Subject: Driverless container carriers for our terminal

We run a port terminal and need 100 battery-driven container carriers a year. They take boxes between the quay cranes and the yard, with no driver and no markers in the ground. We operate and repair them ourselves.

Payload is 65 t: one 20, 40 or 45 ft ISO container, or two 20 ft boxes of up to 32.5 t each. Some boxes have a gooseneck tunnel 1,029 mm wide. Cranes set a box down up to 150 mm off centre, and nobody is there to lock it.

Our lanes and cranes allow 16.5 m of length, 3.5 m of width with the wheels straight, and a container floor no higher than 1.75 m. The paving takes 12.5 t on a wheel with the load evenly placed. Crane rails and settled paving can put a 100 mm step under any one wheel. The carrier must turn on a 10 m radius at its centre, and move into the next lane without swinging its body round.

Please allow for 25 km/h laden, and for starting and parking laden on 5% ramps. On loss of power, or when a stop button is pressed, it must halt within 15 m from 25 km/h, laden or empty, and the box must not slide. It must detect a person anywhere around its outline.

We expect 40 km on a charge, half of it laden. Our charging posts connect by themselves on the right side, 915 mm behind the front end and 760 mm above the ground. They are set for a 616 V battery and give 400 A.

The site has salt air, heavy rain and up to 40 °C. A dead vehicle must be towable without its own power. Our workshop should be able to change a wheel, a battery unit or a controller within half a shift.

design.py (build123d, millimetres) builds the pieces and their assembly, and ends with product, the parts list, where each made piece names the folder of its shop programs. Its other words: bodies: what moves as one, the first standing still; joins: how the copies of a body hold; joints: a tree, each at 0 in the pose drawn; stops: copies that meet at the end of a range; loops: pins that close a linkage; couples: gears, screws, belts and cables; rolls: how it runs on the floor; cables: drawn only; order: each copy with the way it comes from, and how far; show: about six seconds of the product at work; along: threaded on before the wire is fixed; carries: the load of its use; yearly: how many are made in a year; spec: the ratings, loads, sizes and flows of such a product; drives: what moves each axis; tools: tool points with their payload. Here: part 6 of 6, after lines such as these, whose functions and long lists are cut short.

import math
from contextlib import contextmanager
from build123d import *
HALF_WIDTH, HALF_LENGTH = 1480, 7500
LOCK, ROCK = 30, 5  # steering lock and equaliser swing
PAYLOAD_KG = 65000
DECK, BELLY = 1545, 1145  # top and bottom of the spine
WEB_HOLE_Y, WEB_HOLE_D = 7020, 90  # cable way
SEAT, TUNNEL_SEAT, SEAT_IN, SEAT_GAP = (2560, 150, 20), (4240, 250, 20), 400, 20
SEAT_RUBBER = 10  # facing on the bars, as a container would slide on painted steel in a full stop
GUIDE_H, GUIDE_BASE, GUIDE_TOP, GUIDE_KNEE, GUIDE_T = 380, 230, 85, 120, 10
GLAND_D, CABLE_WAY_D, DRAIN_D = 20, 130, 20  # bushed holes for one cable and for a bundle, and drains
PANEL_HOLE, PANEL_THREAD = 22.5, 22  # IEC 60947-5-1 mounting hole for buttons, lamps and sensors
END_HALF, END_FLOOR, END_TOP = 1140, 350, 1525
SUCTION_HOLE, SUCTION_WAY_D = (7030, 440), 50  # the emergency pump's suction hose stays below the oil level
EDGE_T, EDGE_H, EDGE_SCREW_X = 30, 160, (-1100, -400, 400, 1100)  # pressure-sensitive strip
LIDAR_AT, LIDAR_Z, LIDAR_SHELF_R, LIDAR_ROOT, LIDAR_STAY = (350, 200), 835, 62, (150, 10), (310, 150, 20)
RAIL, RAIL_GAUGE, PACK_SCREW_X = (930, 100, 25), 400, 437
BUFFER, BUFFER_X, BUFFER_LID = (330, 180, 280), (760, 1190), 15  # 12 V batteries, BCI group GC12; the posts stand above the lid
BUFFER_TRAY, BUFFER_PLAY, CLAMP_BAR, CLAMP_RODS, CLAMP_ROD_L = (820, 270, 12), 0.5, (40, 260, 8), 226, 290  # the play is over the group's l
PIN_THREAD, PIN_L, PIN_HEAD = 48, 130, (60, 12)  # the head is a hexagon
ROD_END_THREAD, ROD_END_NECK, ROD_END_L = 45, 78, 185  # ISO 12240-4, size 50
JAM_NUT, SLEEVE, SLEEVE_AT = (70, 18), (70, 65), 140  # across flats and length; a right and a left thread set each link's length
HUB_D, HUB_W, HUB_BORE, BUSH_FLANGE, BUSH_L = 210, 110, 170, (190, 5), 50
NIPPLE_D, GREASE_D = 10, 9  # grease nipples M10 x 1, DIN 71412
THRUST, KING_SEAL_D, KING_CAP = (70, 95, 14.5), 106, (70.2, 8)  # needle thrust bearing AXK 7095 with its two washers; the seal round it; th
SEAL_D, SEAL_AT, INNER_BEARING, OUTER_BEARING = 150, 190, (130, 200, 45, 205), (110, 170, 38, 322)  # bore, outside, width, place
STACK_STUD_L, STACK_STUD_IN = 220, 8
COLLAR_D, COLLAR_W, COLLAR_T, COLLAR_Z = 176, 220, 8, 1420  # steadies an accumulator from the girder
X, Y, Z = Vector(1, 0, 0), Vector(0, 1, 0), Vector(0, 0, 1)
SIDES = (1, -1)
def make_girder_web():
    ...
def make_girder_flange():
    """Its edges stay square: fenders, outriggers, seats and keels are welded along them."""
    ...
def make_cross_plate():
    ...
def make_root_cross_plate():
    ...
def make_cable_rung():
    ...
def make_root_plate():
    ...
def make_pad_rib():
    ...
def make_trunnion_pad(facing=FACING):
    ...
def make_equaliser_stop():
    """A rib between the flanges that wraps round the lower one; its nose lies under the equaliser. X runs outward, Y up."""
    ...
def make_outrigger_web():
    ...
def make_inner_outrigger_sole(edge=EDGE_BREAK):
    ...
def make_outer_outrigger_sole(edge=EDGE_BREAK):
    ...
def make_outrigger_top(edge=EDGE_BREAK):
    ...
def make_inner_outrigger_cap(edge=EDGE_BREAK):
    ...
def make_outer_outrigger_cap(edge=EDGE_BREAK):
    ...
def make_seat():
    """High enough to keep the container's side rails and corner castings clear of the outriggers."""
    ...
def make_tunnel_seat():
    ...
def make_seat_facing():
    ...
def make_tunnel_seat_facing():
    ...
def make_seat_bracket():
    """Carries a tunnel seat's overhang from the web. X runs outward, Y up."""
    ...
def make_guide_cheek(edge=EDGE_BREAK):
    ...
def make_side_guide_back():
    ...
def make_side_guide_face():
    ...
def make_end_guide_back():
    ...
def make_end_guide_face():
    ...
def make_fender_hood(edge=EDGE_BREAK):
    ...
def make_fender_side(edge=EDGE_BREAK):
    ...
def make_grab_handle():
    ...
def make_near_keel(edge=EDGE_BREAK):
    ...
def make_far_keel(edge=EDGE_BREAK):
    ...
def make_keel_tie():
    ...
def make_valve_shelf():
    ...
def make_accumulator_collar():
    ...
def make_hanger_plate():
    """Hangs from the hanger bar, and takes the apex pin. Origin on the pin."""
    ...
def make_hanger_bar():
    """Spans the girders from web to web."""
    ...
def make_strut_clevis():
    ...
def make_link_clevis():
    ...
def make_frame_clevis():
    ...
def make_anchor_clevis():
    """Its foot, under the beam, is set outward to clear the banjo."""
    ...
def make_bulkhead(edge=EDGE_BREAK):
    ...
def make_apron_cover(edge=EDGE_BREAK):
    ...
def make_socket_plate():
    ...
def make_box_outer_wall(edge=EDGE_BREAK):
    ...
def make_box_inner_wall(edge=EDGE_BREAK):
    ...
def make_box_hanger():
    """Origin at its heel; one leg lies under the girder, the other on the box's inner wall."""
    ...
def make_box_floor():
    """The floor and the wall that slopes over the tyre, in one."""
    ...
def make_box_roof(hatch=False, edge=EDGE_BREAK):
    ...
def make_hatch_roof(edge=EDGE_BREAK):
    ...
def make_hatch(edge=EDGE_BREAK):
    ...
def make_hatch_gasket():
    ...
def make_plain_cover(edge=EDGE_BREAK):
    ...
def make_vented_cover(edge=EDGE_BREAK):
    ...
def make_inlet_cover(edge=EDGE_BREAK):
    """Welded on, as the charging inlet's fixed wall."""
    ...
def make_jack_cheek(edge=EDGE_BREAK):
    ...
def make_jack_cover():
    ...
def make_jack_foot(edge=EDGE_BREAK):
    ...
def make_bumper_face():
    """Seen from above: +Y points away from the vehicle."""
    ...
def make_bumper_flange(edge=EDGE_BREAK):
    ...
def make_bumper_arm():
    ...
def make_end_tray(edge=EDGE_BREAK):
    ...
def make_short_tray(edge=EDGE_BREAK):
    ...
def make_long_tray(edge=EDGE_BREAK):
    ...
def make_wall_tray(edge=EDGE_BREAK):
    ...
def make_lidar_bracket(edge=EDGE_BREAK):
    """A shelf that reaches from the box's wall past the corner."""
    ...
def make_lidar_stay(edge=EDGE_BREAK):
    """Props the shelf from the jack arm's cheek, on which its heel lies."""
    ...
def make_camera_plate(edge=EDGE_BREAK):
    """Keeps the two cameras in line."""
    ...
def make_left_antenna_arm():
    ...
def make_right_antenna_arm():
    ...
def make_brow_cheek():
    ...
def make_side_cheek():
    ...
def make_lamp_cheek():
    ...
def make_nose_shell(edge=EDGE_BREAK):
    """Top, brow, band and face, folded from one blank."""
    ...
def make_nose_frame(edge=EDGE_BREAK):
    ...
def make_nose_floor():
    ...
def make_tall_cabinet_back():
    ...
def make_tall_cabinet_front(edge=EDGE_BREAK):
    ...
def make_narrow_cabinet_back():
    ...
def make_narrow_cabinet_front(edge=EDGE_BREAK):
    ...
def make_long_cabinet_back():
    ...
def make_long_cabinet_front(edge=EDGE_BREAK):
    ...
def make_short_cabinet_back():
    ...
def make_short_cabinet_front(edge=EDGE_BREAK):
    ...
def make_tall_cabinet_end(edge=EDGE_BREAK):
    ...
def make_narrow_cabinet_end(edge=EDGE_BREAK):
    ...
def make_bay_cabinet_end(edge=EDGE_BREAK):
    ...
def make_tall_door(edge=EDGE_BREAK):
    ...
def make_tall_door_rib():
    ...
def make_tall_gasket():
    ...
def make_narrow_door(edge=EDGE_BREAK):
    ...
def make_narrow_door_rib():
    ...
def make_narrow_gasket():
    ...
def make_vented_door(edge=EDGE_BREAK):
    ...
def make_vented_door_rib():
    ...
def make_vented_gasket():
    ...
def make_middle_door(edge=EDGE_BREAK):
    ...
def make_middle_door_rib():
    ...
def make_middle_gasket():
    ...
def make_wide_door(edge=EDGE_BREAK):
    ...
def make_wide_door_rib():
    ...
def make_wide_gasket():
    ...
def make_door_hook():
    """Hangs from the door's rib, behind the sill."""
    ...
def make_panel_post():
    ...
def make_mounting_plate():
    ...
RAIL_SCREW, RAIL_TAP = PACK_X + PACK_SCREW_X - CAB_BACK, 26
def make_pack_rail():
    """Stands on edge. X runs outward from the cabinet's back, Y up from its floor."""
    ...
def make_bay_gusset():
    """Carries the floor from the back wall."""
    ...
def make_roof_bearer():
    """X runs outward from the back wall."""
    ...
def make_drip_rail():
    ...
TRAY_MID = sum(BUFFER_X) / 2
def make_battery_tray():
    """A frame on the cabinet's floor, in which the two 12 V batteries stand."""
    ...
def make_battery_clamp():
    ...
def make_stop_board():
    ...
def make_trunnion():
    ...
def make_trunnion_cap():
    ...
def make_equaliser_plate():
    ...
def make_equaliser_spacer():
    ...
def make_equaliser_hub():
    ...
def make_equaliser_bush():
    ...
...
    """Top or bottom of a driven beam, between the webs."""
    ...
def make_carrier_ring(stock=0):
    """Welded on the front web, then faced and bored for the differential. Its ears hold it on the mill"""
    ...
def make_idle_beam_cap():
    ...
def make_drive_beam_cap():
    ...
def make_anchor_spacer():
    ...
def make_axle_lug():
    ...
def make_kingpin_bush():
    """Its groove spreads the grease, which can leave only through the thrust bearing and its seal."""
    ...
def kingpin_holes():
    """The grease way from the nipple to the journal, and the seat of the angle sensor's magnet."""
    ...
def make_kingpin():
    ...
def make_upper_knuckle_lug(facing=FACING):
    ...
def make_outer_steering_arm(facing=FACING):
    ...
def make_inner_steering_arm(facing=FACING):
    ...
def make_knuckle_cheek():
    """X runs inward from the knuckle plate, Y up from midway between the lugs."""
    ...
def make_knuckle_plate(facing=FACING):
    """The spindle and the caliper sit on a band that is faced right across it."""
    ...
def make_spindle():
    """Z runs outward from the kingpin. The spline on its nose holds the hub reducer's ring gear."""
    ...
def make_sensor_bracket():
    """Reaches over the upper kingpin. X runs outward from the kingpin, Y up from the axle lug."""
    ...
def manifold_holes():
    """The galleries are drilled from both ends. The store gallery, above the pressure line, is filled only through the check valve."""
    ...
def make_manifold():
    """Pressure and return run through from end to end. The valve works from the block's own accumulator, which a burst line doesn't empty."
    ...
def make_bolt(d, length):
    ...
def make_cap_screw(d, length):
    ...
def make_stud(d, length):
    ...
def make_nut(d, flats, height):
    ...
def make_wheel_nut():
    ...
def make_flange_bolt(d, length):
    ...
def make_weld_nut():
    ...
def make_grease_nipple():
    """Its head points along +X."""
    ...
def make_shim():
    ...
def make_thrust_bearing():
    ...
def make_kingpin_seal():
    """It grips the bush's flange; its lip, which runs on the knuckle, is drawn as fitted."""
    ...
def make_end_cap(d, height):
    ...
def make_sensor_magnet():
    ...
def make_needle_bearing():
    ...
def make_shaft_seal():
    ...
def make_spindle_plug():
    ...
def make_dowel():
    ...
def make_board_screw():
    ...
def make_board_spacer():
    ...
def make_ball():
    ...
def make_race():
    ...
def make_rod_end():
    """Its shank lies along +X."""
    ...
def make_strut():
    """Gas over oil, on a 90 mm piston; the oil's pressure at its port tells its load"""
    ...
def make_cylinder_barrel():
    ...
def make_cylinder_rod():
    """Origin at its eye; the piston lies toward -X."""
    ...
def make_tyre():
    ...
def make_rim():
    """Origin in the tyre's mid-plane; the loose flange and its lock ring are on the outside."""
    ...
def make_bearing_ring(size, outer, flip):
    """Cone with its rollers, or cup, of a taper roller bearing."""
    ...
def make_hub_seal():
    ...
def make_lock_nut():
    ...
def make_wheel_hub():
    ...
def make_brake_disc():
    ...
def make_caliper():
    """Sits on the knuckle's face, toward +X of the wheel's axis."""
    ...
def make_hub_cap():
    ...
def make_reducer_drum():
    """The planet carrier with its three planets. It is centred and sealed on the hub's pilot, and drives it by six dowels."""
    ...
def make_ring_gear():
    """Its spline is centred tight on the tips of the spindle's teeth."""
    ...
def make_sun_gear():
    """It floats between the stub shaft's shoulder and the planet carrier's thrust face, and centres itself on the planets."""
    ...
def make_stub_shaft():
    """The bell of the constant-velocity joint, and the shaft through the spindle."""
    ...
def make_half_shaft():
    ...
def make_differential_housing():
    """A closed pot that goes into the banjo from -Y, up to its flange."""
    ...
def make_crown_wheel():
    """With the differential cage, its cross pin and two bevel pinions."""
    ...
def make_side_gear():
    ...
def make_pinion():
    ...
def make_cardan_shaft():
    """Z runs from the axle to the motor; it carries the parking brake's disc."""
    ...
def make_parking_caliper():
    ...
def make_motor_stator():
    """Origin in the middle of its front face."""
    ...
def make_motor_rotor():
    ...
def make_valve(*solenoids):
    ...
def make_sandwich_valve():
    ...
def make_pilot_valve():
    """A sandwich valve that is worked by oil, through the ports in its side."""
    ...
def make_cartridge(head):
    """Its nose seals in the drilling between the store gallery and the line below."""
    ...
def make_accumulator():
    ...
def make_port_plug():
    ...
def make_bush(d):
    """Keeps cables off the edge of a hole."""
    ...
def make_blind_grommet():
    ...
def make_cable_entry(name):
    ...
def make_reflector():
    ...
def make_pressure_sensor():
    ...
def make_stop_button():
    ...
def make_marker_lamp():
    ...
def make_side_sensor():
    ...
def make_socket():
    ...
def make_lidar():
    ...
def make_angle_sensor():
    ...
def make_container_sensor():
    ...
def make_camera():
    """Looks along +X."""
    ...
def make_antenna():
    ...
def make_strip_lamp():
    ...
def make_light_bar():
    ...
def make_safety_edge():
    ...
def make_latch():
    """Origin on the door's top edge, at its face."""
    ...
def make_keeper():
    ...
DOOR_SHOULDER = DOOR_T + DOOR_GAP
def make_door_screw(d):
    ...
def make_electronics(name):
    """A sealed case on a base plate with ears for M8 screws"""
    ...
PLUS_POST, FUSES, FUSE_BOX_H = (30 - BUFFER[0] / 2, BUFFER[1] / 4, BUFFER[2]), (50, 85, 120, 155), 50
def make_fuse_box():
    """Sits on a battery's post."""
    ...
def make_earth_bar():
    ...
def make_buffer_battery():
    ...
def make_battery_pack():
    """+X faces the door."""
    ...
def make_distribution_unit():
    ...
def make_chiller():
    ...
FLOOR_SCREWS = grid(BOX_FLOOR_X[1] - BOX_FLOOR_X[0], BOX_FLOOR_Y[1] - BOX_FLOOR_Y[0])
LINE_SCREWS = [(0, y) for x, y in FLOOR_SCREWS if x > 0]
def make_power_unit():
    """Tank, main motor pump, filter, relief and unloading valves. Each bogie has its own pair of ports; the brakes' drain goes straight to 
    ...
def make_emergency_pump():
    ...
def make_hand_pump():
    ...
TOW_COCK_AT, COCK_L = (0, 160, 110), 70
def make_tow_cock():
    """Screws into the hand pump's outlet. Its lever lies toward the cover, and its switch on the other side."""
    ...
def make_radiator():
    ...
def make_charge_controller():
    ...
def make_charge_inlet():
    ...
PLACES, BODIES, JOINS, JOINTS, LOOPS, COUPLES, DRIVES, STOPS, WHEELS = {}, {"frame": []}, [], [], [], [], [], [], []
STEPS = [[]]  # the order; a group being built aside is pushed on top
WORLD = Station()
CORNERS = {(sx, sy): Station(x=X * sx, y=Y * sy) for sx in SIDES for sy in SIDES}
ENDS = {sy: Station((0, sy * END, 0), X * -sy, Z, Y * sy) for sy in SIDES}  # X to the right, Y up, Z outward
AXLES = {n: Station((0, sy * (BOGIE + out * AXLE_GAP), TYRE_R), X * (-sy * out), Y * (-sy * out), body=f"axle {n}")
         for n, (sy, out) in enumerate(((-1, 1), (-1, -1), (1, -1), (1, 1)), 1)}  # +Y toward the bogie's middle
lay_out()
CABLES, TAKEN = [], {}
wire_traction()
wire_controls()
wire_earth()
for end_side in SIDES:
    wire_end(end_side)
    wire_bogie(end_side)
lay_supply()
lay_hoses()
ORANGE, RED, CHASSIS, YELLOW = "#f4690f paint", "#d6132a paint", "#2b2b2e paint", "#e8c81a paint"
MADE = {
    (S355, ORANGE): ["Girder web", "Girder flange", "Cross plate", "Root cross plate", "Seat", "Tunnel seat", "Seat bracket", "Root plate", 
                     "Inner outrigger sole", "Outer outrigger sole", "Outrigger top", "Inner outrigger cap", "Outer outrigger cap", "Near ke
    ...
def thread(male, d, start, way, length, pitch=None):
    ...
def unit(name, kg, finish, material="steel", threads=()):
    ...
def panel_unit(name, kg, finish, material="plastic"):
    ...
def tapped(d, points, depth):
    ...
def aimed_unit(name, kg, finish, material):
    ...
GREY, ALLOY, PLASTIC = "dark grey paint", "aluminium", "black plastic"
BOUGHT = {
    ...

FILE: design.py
    "White lamp": panel_unit("LED marker lamp, white, 24 V 2 W", 0.2, "white plastic"), "Amber lamp": panel_unit("LED marker lamp, amber, 24 V 2 W", 0.2, "yellow plastic"),
    "Side sensor": panel_unit("ultrasonic distance sensor 24 V", 0.2, PLASTIC), "Service socket": panel_unit("sealed service socket with cap, 24 V", 0.15, PLASTIC),
    "Lidar": aimed_unit("safety lidar 275 degrees with two protective-field outputs, 24 V 12 W", 0.9, GREY, ALLOY),
    "Camera": aimed_unit("camera with sun hood, 24 V 4 W", 0.7, "grey paint", ALLOY),
    "Antenna": unit("satellite antenna", 0.5, "white plastic", "plastic", [thread(True, 24, (0, 0, 0), -Z, 20)]),
    "Radio antenna": unit("5G antenna", 0.5, "white plastic", "plastic", [thread(True, 24, (0, 0, 0), -Z, 20)]),
    "Clear strip lamp": unit("LED strip lamp, white, grommet mounted, 24 V 5 W", 0.2, "white plastic", "plastic"),
    "Red strip lamp": unit("LED strip lamp, red, grommet mounted, 24 V 3 W", 0.2, "#a01010 plastic", "plastic"),
    "Light bar": unit("self-adhesive LED status bar, smoked, 24 V 15 W", 0.6, "#35221c plastic", "acrylic"),
    "Safety edge": unit("pressure-sensitive safety bumper, two channels, 24 V", 7, "#e8d018 plastic", "plastic", [thread(False, 8, (x, 0, 0), Y, 16) for x in EDGE_SCREW_X]),
    "Flange bolt M8x20": unit("hexagon flange bolt EN 1665 M8x20", 0.015, "zinc steel", threads=[thread(True, 8, (0, 0, 0), -Z, 20)]),
    "Latch": unit("weld-on compression toggle latch", 0.25, "stainless steel", "stainless steel 304"), "Keeper": unit("weld-on latch keeper", 0.05, "stainless steel", "stainless steel 304"),
    "Door lock": unit("key-operated shoulder screw M6", 0.15, "stainless steel", threads=[thread(True, 6, (0, 0, -DOOR_SHOULDER), -Z, 9)]),
    "Bay screw": unit("panel shoulder screw M6", 0.07, "blackened steel", threads=[thread(True, 6, (0, 0, -DOOR_SHOULDER), -Z, 9)]),
    "Battery pack": unit("lithium iron phosphate pack 77 V 32 kWh with protection board, fuse, thermistors, touch-proof sockets and earth stud", 290, GREY),
    "Buffer battery": unit("sealed lead-acid battery 12 V 150 Ah, group GC12", 42, PLASTIC, "plastic", [thread(False, 8, PLUS_POST, -Z, 14)]),
    "Distribution unit": unit("high-voltage distribution unit 750 V 500 A with fuses, contactors, precharge, insulation monitor and service disconnect; logic 24 V, CAN", 55, ORANGE),
    "Chiller": unit("battery chiller 600 V 5 kW; logic 24 V, CAN", 85, ORANGE),
    "Traction inverter": unit("traction inverter 750 V 450 A peak with safe torque off, liquid cooled", 24, ALLOY, ALLOY),
    "DC converter": unit("DC converter 600 V to 27 V, 6 kW", 11, ALLOY, ALLOY), "Pump inverter": unit("pump inverter 750 V 100 A, liquid cooled", 14, ALLOY, ALLOY),
    "Hydraulic controller": unit("mobile hydraulics controller 24 V, CAN", 0.9, ALLOY, ALLOY), "Battery manager": unit("battery manager 24 V, CAN", 0.7, PLASTIC, "plastic"),

    "Vehicle controller": unit("vehicle controller 24 V, CAN", 1.1, ALLOY, ALLOY), "Safety controller": unit("safety controller 24 V, two channels, with test pulses and contact feedback", 1, "yellow plastic", "plastic"),
    "Navigation computer": unit("fanless navigation computer 24 V 90 W", 3, ALLOY, ALLOY), "Router": unit("5G router 24 V 15 W", 0.7, GREY, ALLOY),
    "Inertial unit": unit("satellite receiver with inertial unit, 24 V 6 W", 0.8, ALLOY, ALLOY), "Network node": unit("CAN and Ethernet node with 24 fused sockets, 24 V 10 A", 0.9, PLASTIC, "plastic"),
    "Fuse block": unit("fuse block 32 V 60 A, 24 ways of 3 to 15 A, with minus bar", 1.2, PLASTIC, "plastic"),
    "Power unit": unit("hydraulic power unit 600 V 37 kW, oil cooled, 120 l/min at 160 bar, with 60 l tank, filter, relief and unloading valves", 250, GREY, threads=tapped(12, FLOOR_SCREWS, 22)),
    "Emergency pump": unit("emergency motor pump 24 V 3 kW, with its contactor, relief and check valve", 28, GREY, threads=tapped(12, LINE_SCREWS, 22)),
    "Hand pump": unit("hydraulic hand pump with check valve", 12, GREY, threads=[*tapped(12, LINE_SCREWS, 22), thread(False, 18, TOW_COCK_AT, -Y, 15, 1.5)]),
    "Radiator": unit("radiator with fan, thermostat and coolant pump, 24 V 600 W", 45, "black paint", ALLOY, tapped(12, FLOOR_SCREWS, 22)),
    "Charge controller": unit("charge controller with contactors, 750 V 400 A", 25, GREY, threads=tapped(12, FLOOR_SCREWS, 22)),
    "Charge inlet": unit("automatic DC charging inlet with shutter, 750 V 400 A", 4, ORANGE, "plastic"),
    **{name: {"bought": name.replace("Bolt", "ISO4017").replace("Cap screw", "ISO4762")} for name in PLACES if name.startswith(("Bolt", "Cap screw"))},
}
PIECES = {name: {"folder": name.lower().replace(" ", "_"), "material": material, "finish": finish} for (material, finish), names in MADE.items() for name in names} | BOUGHT
for title, drilled in (("Kingpin", kingpin_holes()), ("Manifold", manifold_holes())):
    PIECES[title]["threads"] = [thread(False, tap[0], mouth, way, tap[2], tap[1]) for mouth, way, _, _, tap in drilled if tap]
PIECES["Battery tray"]["threads"] = [thread(False, 10, (x - TRAY_MID, s * CLAMP_RODS / 2, BUFFER_TRAY[2] / 2), -Z, BUFFER_TRAY[2]) for x in BUFFER_X for s in SIDES]
PIECES["Equaliser hub"]["threads"] = [thread(False, NIPPLE_D, (HUB_D / 2, 0, HUB_W / 2), -X, (HUB_D - HUB_BORE) / 2, 1)]
PIECES["Pack rail"]["threads"] = [thread(False, 12, (RAIL_SCREW, RAIL[1], 0), -Y, RAIL_TAP)]
PIECES["Right hand sleeve"]["threads"] = PIECES["Left hand sleeve"]["threads"] = [thread(False, ROD_END_THREAD, (0, 0, 0), Z, SLEEVE[1], 3)]
PIECES["Link pin"]["threads"] = [thread(True, PIN_THREAD, (0, 0, -PIN_L), Z, PIN_L - PIN_SHANK - 5, 3)]


def copies(piece, shape):
    return [place * shape for place in PLACES[piece]]


def steer(*angles):
    return {f"steering {n}": angle for n, angle in zip(AXLES, angles)}


if __name__ == "__main__":
    assembly = Compound(children=[
        *copies("Girder web", make_girder_web()),  # Girder web
        *copies("Cross plate", make_cross_plate()),  # Cross plate
        *copies("Root cross plate", make_root_cross_plate()),  # Root cross plate
        *copies("Cable rung", make_cable_rung()),  # Cable rung
        *copies("Girder flange", make_girder_flange()),  # Girder flange
        *copies("Valve shelf", make_valve_shelf()),  # Valve shelf
        *copies("Accumulator collar", make_accumulator_collar()),  # Accumulator collar
        *copies("Bulkhead", make_bulkhead()),  # Bulkhead
        *copies("Near keel", make_near_keel()),  # Near keel
        *copies("Far keel", make_far_keel()),  # Far keel
        *copies("Keel tie", make_keel_tie()),  # Keel tie
        *copies("Hanger bar", make_hanger_bar()),  # Hanger bar
        *copies("Hanger plate", make_hanger_plate()),  # Hanger plate
        *copies("Frame clevis", make_frame_clevis()),  # Frame clevis
        *copies("Link clevis", make_link_clevis()),  # Link clevis
        *copies("Pad rib", make_pad_rib()),  # Pad rib
        *copies("Trunnion pad", make_trunnion_pad()),  # Trunnion pad
        *copies("Equaliser stop", make_equaliser_stop()),  # Equaliser stop
        *copies("Fender hood", make_fender_hood()),  # Fender hood
        *copies("Fender side", make_fender_side()),  # Fender side
        *copies("Grab handle", make_grab_handle()),  # Grab handle
        *copies("Outrigger web", make_outrigger_web()),  # Outrigger web
        *copies("Root plate", make_root_plate()),  # Root plate
        *copies("Inner outrigger sole", make_inner_outrigger_sole()),  # Inner outrigger sole
        *copies("Outrigger top", make_outrigger_top()),  # Outrigger top
        *copies("Inner outrigger cap", make_inner_outrigger_cap()),  # Inner outrigger cap
        *copies("Side guide back", make_side_guide_back()),  # Side guide back
        *copies("Side guide face", make_side_guide_face()),  # Side guide face
        *copies("Guide cheek", make_guide_cheek()),  # Guide cheek
        *copies("Outer outrigger sole", make_outer_outrigger_sole()),  # Outer outrigger sole
        *copies("Outer outrigger cap", make_outer_outrigger_cap()),  # Outer outrigger cap
        *copies("Seat", make_seat()),  # Seat
        *copies("Tunnel seat", make_tunnel_seat()),  # Tunnel seat
        *copies("Seat facing", make_seat_facing()),  # Seat facing
        *copies("Tunnel seat facing", make_tunnel_seat_facing()),  # Tunnel seat facing
        *copies("Seat bracket", make_seat_bracket()),  # Seat bracket
        *copies("End guide back", make_end_guide_back()),  # End guide back
        *copies("End guide face", make_end_guide_face()),  # End guide face
        *copies("Left antenna arm", make_left_antenna_arm()),  # Left antenna arm
        *copies("Right antenna arm", make_right_antenna_arm()),  # Right antenna arm
        *copies("Socket plate", make_socket_plate()),  # Socket plate
        *copies("Box floor", make_box_floor()),  # Box floor
        *copies("Box inner wall", make_box_inner_wall()),  # Box inner wall
        *copies("Box outer wall", make_box_outer_wall()),  # Box outer wall
        *copies("Box roof", make_box_roof()),  # Box roof
        *copies("Hatch roof", make_hatch_roof()),  # Hatch roof
        *copies("Hatch", make_hatch()),  # Hatch
        *copies("Hatch gasket", make_hatch_gasket()),  # Hatch gasket
        *copies("Box hanger", make_box_hanger()),  # Box hanger
        *copies("End tray", make_end_tray()),  # End tray
        *copies("Jack cover", make_jack_cover()),  # Jack cover
        *copies("Jack cheek", make_jack_cheek()),  # Jack cheek
        *copies("Jack foot", make_jack_foot()),  # Jack foot
        *copies("Bumper face", make_bumper_face()),  # Bumper face
        *copies("Bumper arm", make_bumper_arm()),  # Bumper arm
        *copies("Bumper flange", make_bumper_flange()),  # Bumper flange
        *copies("Trunnion", make_trunnion()),  # Trunnion
        *copies("Bolt M20x70", make_bolt(20, 70)),  # Bolt M20x70
        *copies("Equaliser hub", make_equaliser_hub()),  # Equaliser hub
        *copies("Equaliser plate", make_equaliser_plate()),  # Equaliser plate
        *copies("Equaliser spacer", make_equaliser_spacer()),  # Equaliser spacer
        *copies("Equaliser bush", make_equaliser_bush()),  # Equaliser bush
        *copies("Grease nipple", make_grease_nipple()),  # Grease nipple
        *copies("Trunnion cap", make_trunnion_cap()),  # Trunnion cap
        *copies("Bolt M16x40", make_bolt(16, 40)),  # Bolt M16x40
        *copies("Apex plate", make_apex_plate()),  # Apex plate
        *copies("Apex post", make_apex_post()),  # Apex post
        *copies("Apex cap", make_apex_cap()),  # Apex cap
        *copies("Apex eye", make_apex_eye()),  # Apex eye
        *copies("A frame arm", make_a_frame_arm()),  # A frame arm
        *copies("Saddle", make_saddle()),  # Saddle
        *copies("Idle beam", make_idle_beam()),  # Idle beam
        *copies("Idle beam cap", make_idle_beam_cap()),  # Idle beam cap
        *copies("Axle lug", make_axle_lug()),  # Axle lug
        *copies("Strut clevis", make_strut_clevis()),  # Strut clevis
        *copies("Anchor clevis", make_anchor_clevis()),  # Anchor clevis
        *copies("Anchor spacer", make_anchor_spacer()),  # Anchor spacer
        *copies("Race", make_race()),  # Race
        *copies("Ball", make_ball()),  # Ball
        *copies("Retainer", make_retainer()),  # Retainer
        *copies("Bolt M8x20", make_bolt(8, 20)),  # Bolt M8x20
        *copies("Kingpin bush", make_kingpin_bush()),  # Kingpin bush
        *copies("Kingpin cap", make_end_cap(*KING_CAP)),  # Kingpin cap
        *copies("Kingpin seal", make_kingpin_seal()),  # Kingpin seal
        *copies("Thrust bearing", make_thrust_bearing()),  # Thrust bearing
        *copies("Knuckle plate", make_knuckle_plate()),  # Knuckle plate
        *copies("Upper knuckle lug", make_upper_knuckle_lug()),  # Upper knuckle lug
        *copies("Outer steering arm", make_outer_steering_arm()),  # Outer steering arm
        *copies("Knuckle cheek", make_knuckle_cheek()),  # Knuckle cheek
        *copies("Shim", make_shim()),  # Shim
        *copies("Kingpin", make_kingpin()),  # Kingpin
        *copies("Cap screw M16x60", make_cap_screw(16, 60)),  # Cap screw M16x60
        *copies("Sensor magnet", make_sensor_magnet()),  # Sensor magnet
        *copies("Spindle", make_spindle()),  # Spindle
        *copies("Spindle plug", make_spindle_plug()),  # Spindle plug
        *copies("Cap screw M20x60", make_cap_screw(20, 60)),  # Cap screw M20x60
        *copies("Wheel hub", make_wheel_hub()),  # Wheel hub
        *copies("Brake disc", make_brake_disc()),  # Brake disc
        *copies("Inner cup", make_bearing_ring(INNER_BEARING, True, False)),  # Inner cup
        *copies("Inner cone", make_bearing_ring(INNER_BEARING, False, False)),  # Inner cone
        *copies("Outer cup", make_bearing_ring(OUTER_BEARING, True, True)),  # Outer cup
        *copies("Outer cone", make_bearing_ring(OUTER_BEARING, False, True)),  # Outer cone
        *copies("Hub seal", make_hub_seal()),  # Hub seal
        *copies("Lock nut", make_lock_nut()),  # Lock nut
        *copies("Caliper", make_caliper()),  # Caliper
        *copies("Bolt M20x80", make_bolt(20, 80)),  # Bolt M20x80
        *copies("Hub cap", make_hub_cap()),  # Hub cap
        *copies("Cap screw M10x35", make_cap_screw(10, 35)),  # Cap screw M10x35
        *copies("Strut", make_strut()),  # Strut
        *copies("Link pin", make_link_pin()),  # Link pin
        *copies("Pin nut", make_nut(PIN_THREAD, 75, 24)),  # Pin nut
        *copies("Cylinder barrel", make_cylinder_barrel()),  # Cylinder barrel
        *copies("Cylinder rod", make_cylinder_rod()),  # Cylinder rod
        *copies("Outer tie tube", make_outer_tie_tube()),  # Outer tie tube
        *copies("Right hand sleeve", make_right_hand_sleeve()),  # Right hand sleeve
        *copies("Right hand rod end", make_rod_end()),  # Right hand rod end
        *copies("Right hand nut", make_nut(ROD_END_THREAD, *JAM_NUT)),  # Right hand nut
        *copies("Left hand sleeve", make_left_hand_sleeve()),  # Left hand sleeve
        *copies("Left hand rod end", make_rod_end()),  # Left hand rod end
        *copies("Left hand nut", make_nut(ROD_END_THREAD, *JAM_NUT)),  # Left hand nut
        *copies("Sensor bracket", make_sensor_bracket()),  # Sensor bracket
        *copies("Angle sensor", make_angle_sensor()),  # Angle sensor
        *copies("Panel nut", make_nut(PANEL_THREAD, 32, 8)),  # Panel nut
        *copies("Link tube", make_link_tube()),  # Link tube
        *copies("Motor plate", make_motor_plate()),  # Motor plate
        *copies("Banjo web", make_banjo_web()),  # Banjo web
        *copies("Banjo chord", make_banjo_chord()),  # Banjo chord
        *copies("Carrier ring", make_carrier_ring()),  # Carrier ring
        *copies("Drive beam cap", make_drive_beam_cap()),  # Drive beam cap
        *copies("Differential housing", make_differential_housing()),  # Differential housing
        *copies("Crown wheel", make_crown_wheel()),  # Crown wheel
        *copies("Pinion", make_pinion()),  # Pinion
        *copies("Side gear", make_side_gear()),  # Side gear
        *copies("Bolt M12x35", make_bolt(12, 35)),  # Bolt M12x35
        *copies("Cardan shaft", make_cardan_shaft()),  # Cardan shaft
        *copies("Motor stator", make_motor_stator()),  # Motor stator
        *copies("Motor rotor", make_motor_rotor()),  # Motor rotor
        *copies("Bolt M16x45", make_bolt(16, 45)),  # Bolt M16x45
        *copies("Parking caliper", make_parking_caliper()),  # Parking caliper
        *copies("Half shaft", make_half_shaft()),  # Half shaft
        *copies("Stub shaft", make_stub_shaft()),  # Stub shaft
        *copies("Inner steering arm", make_inner_steering_arm()),  # Inner steering arm
        *copies("Needle bearing", make_needle_bearing()),  # Needle bearing
        *copies("Shaft seal", make_shaft_seal()),  # Shaft seal
        *copies("Dowel", make_dowel()),  # Dowel
        *copies("Reducer drum", make_reducer_drum()),  # Reducer drum
        *copies("Sun gear", make_sun_gear()),  # Sun gear
        *copies("Ring gear", make_ring_gear()),  # Ring gear
        *copies("Cap screw M10x170", make_cap_screw(10, 170)),  # Cap screw M10x170
        *copies("Inner tie tube", make_inner_tie_tube()),  # Inner tie tube
        *copies("Manifold", make_manifold()),  # Manifold
        *copies("Cap screw M10x110", make_cap_screw(10, 110)),  # Cap screw M10x110
        *copies("Check valve", make_cartridge(12)),  # Check valve
        *copies("Bleed valve", make_cartridge(35)),  # Bleed valve
        *copies("Parking valve", make_sandwich_valve()),  # Parking valve
        *copies("Load valve", make_pilot_valve()),  # Load valve
        *copies("Tow valve", make_pilot_valve()),  # Tow valve
        *copies("Emergency valve", make_sandwich_valve()),  # Emergency valve
        *copies("Brake valve", make_valve(-1)),  # Brake valve
        *copies("Cap screw M5x50", make_cap_screw(5, 50)),  # Cap screw M5x50
        *copies("Stack stud", make_stud(5, STACK_STUD_L)),  # Stack stud
        *copies("Stack nut", make_nut(5, 8, 4.7)),  # Stack nut
        *copies("Collar ring", make_bush(COLLAR_D)),  # Collar ring
        *copies("Accumulator", make_accumulator()),  # Accumulator
        *copies("Pressure sensor", make_pressure_sensor()),  # Pressure sensor
        *copies("Container sensor", make_container_sensor()),  # Container sensor
        *copies("Steering valve", make_valve(*SIDES)),  # Steering valve
        *copies("Port plug", make_port_plug()),  # Port plug
        *copies("Network node", make_electronics("Network node")),  # Network node
        *copies("Bolt M8x16", make_bolt(8, 16)),  # Bolt M8x16
        *copies("Edge ring", make_bush(CABLE_WAY_D)),  # Edge ring
        *copies("Nose frame", make_nose_frame()),  # Nose frame
        *copies("Nose floor", make_nose_floor()),  # Nose floor
        *copies("Nose shell", make_nose_shell()),  # Nose shell
        *copies("Brow cheek", make_brow_cheek()),  # Brow cheek
        *copies("Side cheek", make_side_cheek()),  # Side cheek
        *copies("Lamp cheek", make_lamp_cheek()),  # Lamp cheek
        *copies("Stop button", make_stop_button()),  # Stop button
        *copies("Camera plate", make_camera_plate()),  # Camera plate
        *copies("Camera", make_camera()),  # Camera
        *copies("Clear strip lamp", make_strip_lamp()),  # Clear strip lamp
        *copies("Red strip lamp", make_strip_lamp()),  # Red strip lamp
        *copies("Light bar", make_light_bar()),  # Light bar
        *copies("Bolt M10x25", make_bolt(10, 25)),  # Bolt M10x25
        *copies("Service socket", make_socket()),  # Service socket
        *copies("Apron cover", make_apron_cover()),  # Apron cover
        *copies("Grommet", make_bush(GLAND_D)),  # Grommet
        *copies("Blind grommet", make_blind_grommet()),  # Blind grommet
        *copies("Bolt M8x12", make_bolt(8, 12)),  # Bolt M8x12
        *copies("Safety edge", make_safety_edge()),  # Safety edge
        *copies("Flange bolt M8x20", make_flange_bolt(8, 20)),  # Flange bolt M8x20
        *copies("Web ring", make_bush(WEB_HOLE_D)),  # Web ring
        *copies("Hose grommet", make_bush(SUCTION_WAY_D)),  # Hose grommet
        *copies("Charge controller", make_charge_controller()),  # Charge controller
        *copies("Bolt M12x25", make_bolt(12, 25)),  # Bolt M12x25
        *copies("Inlet cover", make_inlet_cover()),  # Inlet cover
        *copies("Weld nut", make_weld_nut()),  # Weld nut
        *copies("Charge inlet", make_charge_inlet()),  # Charge inlet
        *copies("Bolt M6x16", make_bolt(6, 16)),  # Bolt M6x16
        *copies("Side sensor", make_side_sensor()),  # Side sensor
        *copies("Bolt M6x10", make_bolt(6, 10)),  # Bolt M6x10
        *copies("Lidar bracket", make_lidar_bracket()),  # Lidar bracket
        *copies("Lidar stay", make_lidar_stay()),  # Lidar stay
        *copies("Bolt M6x20", make_bolt(6, 20)),  # Bolt M6x20
        *copies("Lidar", make_lidar()),  # Lidar
        *copies("Antenna", make_antenna()),  # Antenna
        *copies("Radio antenna", make_antenna()),  # Radio antenna
        *copies("Amber lamp", make_marker_lamp()),  # Amber lamp
        *copies("White lamp", make_marker_lamp()),  # White lamp
        *copies("Emergency pump", make_emergency_pump()),  # Emergency pump
        *copies("Hand pump", make_hand_pump()),  # Hand pump
        *copies("Tow cock", make_tow_cock()),  # Tow cock
        *copies("Plain cover", make_plain_cover()),  # Plain cover
        *copies("Reflector", make_reflector()),  # Reflector
        *copies("Radiator", make_radiator()),  # Radiator
        *copies("Vented cover", make_vented_cover()),  # Vented cover
        *copies("Power unit", make_power_unit()),  # Power unit
        *copies("Earth bar", make_earth_bar()),  # Earth bar
        *copies("Bolt M10x16", make_bolt(10, 16)),  # Bolt M10x16
        *copies("Tall cabinet back", make_tall_cabinet_back()),  # Tall cabinet back
        *copies("Mounting plate", make_mounting_plate()),  # Mounting plate
        *copies("Panel post", make_panel_post()),  # Panel post
        *copies("Tall cabinet front", make_tall_cabinet_front()),  # Tall cabinet front
        *copies("Tall cabinet end", make_tall_cabinet_end()),  # Tall cabinet end
        *copies("Wall tray", make_wall_tray()),  # Wall tray
        *copies("Keeper", make_keeper()),  # Keeper
        *copies("Rear cable entry", make_cable_entry("Rear")),  # Rear cable entry
        *copies("Control cable entry", make_cable_entry("Control")),  # Control cable entry
        *copies("Front cable entry", make_cable_entry("Front")),  # Front cable entry
        *copies("Bolt M8x30", make_bolt(8, 30)),  # Bolt M8x30
        *copies("Traction inverter", make_electronics("Traction inverter")),  # Traction inverter
        *copies("DC converter", make_electronics("DC converter")),  # DC converter
        *copies("Tall door", make_tall_door()),  # Tall door
        *copies("Tall door rib", make_tall_door_rib()),  # Tall door rib
        *copies("Latch", make_latch()),  # Latch
        *copies("Tall gasket", make_tall_gasket()),  # Tall gasket
        *copies("Door lock", make_door_screw(58)),  # Door lock
        *copies("Long cabinet back", make_long_cabinet_back()),  # Long cabinet back
        *copies("Pack rail", make_pack_rail()),  # Pack rail
        *copies("Bay gusset", make_bay_gusset()),  # Bay gusset
        *copies("Long cabinet front", make_long_cabinet_front()),  # Long cabinet front
        *copies("Roof bearer", make_roof_bearer()),  # Roof bearer
        *copies("Bay cabinet end", make_bay_cabinet_end()),  # Bay cabinet end
        *copies("Drip rail", make_drip_rail()),  # Drip rail
        *copies("Short tray", make_short_tray()),  # Short tray
        *copies("Long tray", make_long_tray()),  # Long tray
        *copies("Distribution unit", make_distribution_unit()),  # Distribution unit
        *copies("Chiller", make_chiller()),  # Chiller
        *copies("Battery pack", make_battery_pack()),  # Battery pack
        *copies("Bolt M12x40", make_bolt(12, 40)),  # Bolt M12x40
        *copies("Vented door", make_vented_door()),  # Vented door
        *copies("Vented door rib", make_vented_door_rib()),  # Vented door rib
        *copies("Vented gasket", make_vented_gasket()),  # Vented gasket
        *copies("Bay screw", make_door_screw(40)),  # Bay screw
        *copies("Middle door", make_middle_door()),  # Middle door
        *copies("Middle door rib", make_middle_door_rib()),  # Middle door rib
        *copies("Middle gasket", make_middle_gasket()),  # Middle gasket
        *copies("Narrow cabinet back", make_narrow_cabinet_back()),  # Narrow cabinet back
        *copies("Narrow cabinet front", make_narrow_cabinet_front()),  # Narrow cabinet front
        *copies("Narrow cabinet end", make_narrow_cabinet_end()),  # Narrow cabinet end
        *copies("Buffer battery", make_buffer_battery()),  # Buffer battery
        *copies("Battery tray", make_battery_tray()),  # Battery tray
        *copies("Battery clamp", make_battery_clamp()),  # Battery clamp
        *copies("Clamp rod", make_stud(10, CLAMP_ROD_L)),  # Clamp rod
        *copies("Clamp nut", make_nut(10, 16, 8.4)),  # Clamp nut
        *copies("Fuse box", make_fuse_box()),  # Fuse box
        *copies("Narrow door", make_narrow_door()),  # Narrow door
        *copies("Narrow door rib", make_narrow_door_rib()),  # Narrow door rib
        *copies("Narrow gasket", make_narrow_gasket()),  # Narrow gasket
        *copies("Hydraulic controller", make_electronics("Hydraulic controller")),  # Hydraulic controller
        *copies("Battery manager", make_electronics("Battery manager")),  # Battery manager
        *copies("Vehicle controller", make_electronics("Vehicle controller")),  # Vehicle controller
        *copies("Safety controller", make_electronics("Safety controller")),  # Safety controller
        *copies("Navigation computer", make_electronics("Navigation computer")),  # Navigation computer
        *copies("Router", make_electronics("Router")),  # Router
        *copies("Inertial unit", make_electronics("Inertial unit")),  # Inertial unit
        *copies("Fuse block", make_electronics("Fuse block")),  # Fuse block
        *copies("Board spacer", make_board_spacer()),  # Board spacer
        *copies("Stop board", make_stop_board()),  # Stop board
        *copies("Board screw", make_board_screw()),  # Board screw
        *copies("Short cabinet back", make_short_cabinet_back()),  # Short cabinet back
        *copies("Short cabinet front", make_short_cabinet_front()),  # Short cabinet front
        *copies("Wide door", make_wide_door()),  # Wide door
        *copies("Wide door rib", make_wide_door_rib()),  # Wide door rib
        *copies("Wide gasket", make_wide_gasket()),  # Wide gasket
        *copies("Door hook", make_door_hook()),  # Door hook
        *copies("Pump inverter", make_electronics("Pump inverter")),  # Pump inverter
        *copies("Tyre", make_tyre()),  # Tyre
        *copies("Rim", make_rim()),  # Rim
        *copies("Wheel nut", make_wheel_nut()),  # Wheel nut
    ])

product = {
    "name": "Autonomous port container carrier (), four axles",
    "yearly": 100,
    "pieces": PIECES,
    "bodies": BODIES,
    "joins": JOINS,
    "joints": JOINTS,
    "stops": STOPS,
    "loops": LOOPS,
    "couples": COUPLES,
    "drives": DRIVES,
    "rolls": {"along": [0, 1, 0], "wheels": WHEELS},
    "tools": [{"on": "Seat-1", "at": [0, 0, DECK + SEAT[2] + SEAT_RUBBER], "payload_kg": PAYLOAD_KG}],
    "carries": [{"on": [f"{piece}-{k + 1}" for piece in ("Seat", "Tunnel seat") for k in range(len(PLACES[piece]))], "newtons": round(PAYLOAD_KG * 9.81)}],
    # Supply rails
    #   616 V: eight packs of 77 V in series, 256 kWh; 420 A at full traction, through the distribution unit's 500 A fuses and contactors, on 120 mm2 orange cable.
    #          Charged at 400 A from the inlet through the charge controller. Feeds both traction inverters (450 A peak a phase), the pump inverter (65 A, on 16 mm2),
    #          the chiller (10 A) and the DC converter; the vehicle controller holds their sum to 500 A. It floats. Motors, inverters and the charger's earth are bonded
    #          through the distribution unit to the main earth bar, the chiller directly, and each pack through the bar in its bay.
    #   24 V:  DC converter, 220 A, buffered by two 12 V batteries, on 50 mm2, minus to the earth bar. A fuse each for the converter (250 A), the emergency pump (150 A),
    #          the radiator (40 A) and the fuse block in the control cabinet (60 A). From that block each controller, the stop board, the distribution unit, the chiller,
    #          the charge controller and each traction inverter has its own lead (1.5 mm2, 3 to 10 A), and so has each of the four nodes (4 mm2, 15 A).
    #          The converter and the pump inverter take theirs from the inverter below them. The bus cables carry no supply.
    #   Oil:   120 l/min at 160 bar; four axles at 12 degrees a second take 117. Each bogie has its own pressure and return hoses, and the two brake blocks their own drain.
    #          Each block keeps its own store behind a check valve, so after a burst line every axle still steers and each bogie, a brake circuit of its own, still brakes.
    #          The emergency pump's suction is flooded from the tank.
    # Drivers and inputs
    #   Traction motors 2 and 3: a traction inverter each, by three phase cables; resolver and thermistors by a signal cable to the same inverter.
    #   Main pump motor: pump inverter, by a four-core cable along the spine. Unloading valve and emergency pump: a hydraulic controller, by a signal cable each.
    #   Packs, distribution unit, chiller and charge controller: the battery manager, by a bus cable each. It works the main, precharge and charging contactors,
    #          reads them and the insulation monitor back, and calls for cooling; so the vehicle charges with its stop chain open.
    #   Steering and brake valves (1.5 A), pressure, angle, wheel-speed and container sensors, and fender lamps: the node in their bogie, on a trunk cable to the hydraulic controllers.
    #   Emergency and parking valves (0.33 A): the stop board's contacts, by a lead to each bogie. The node switches the parking valve's return, to park.
    #   Lidars, cameras, nose lamps and service sockets: the node behind their nose, on a trunk cable to the navigation computer.
    #   Antennas: a coaxial cable each; two to the satellite receiver in the inertial unit, two to the router.
    #   Stop buttons, safety edges, the tow cock's switch and the lidars' protective-field outputs: two pulsed channels, wired through each end's node to the safety controller.
    #          It drives the stop board's four force-guided relays and reads their break contacts back. They carry both inverters' safe-torque-off inputs,
    #          the traction contactors and the emergency and parking valves.
    #   On a trip or without 24 V, the emergency valves put the stores on the eight wheel brakes, and steering pressure stays. The load valves need no power: they pass
    #          44 bar empty (58 kN), 93 bar with a 25 t box (122 kN) and 160 bar laden (210 kN). That is 0.24 to 0.25 g at any load, so no wheel locks, and a box needs a grip of 0.25 on its rubber seats.
    #          The parking brakes close by spring some seconds later and hold 11% laden. Their 1.5 kN m is the motor's peak: 2.8 kN m in a drive shaft, 16.7 at a hub.
    #   To tow a dead vehicle, the tow cock turns the hand pump onto the release line. Its pressure shifts both tow valves, which shut off the valves above them,
    #          vent the wheel brakes and open the parking brakes. Turning the cock back vents that line, and the brakes close again.
    "cables": CABLES,
    "order": STEPS[0],
    "show": [{"move": {"roll": -3000}, "seconds": 1.5}, {"move": steer(LOCK, 20, -20, -LOCK), "seconds": 1},  # all axles steer
             {"move": steer(-25, -25, -25, -25), "seconds": 1.2},  # crab
             {"move": steer(0, 0, 0, 0), "seconds": 0.8}, {"move": {"roll": 0}, "seconds": 1.5}],
    "spec": {"grams": 24000000, "volts": 616, "size": [2 * HALF_LENGTH, 2 * (END_HALF + LIDAR_AT[0] + LIDAR_SHELF_R), DECK + GUIDE_H]},
}
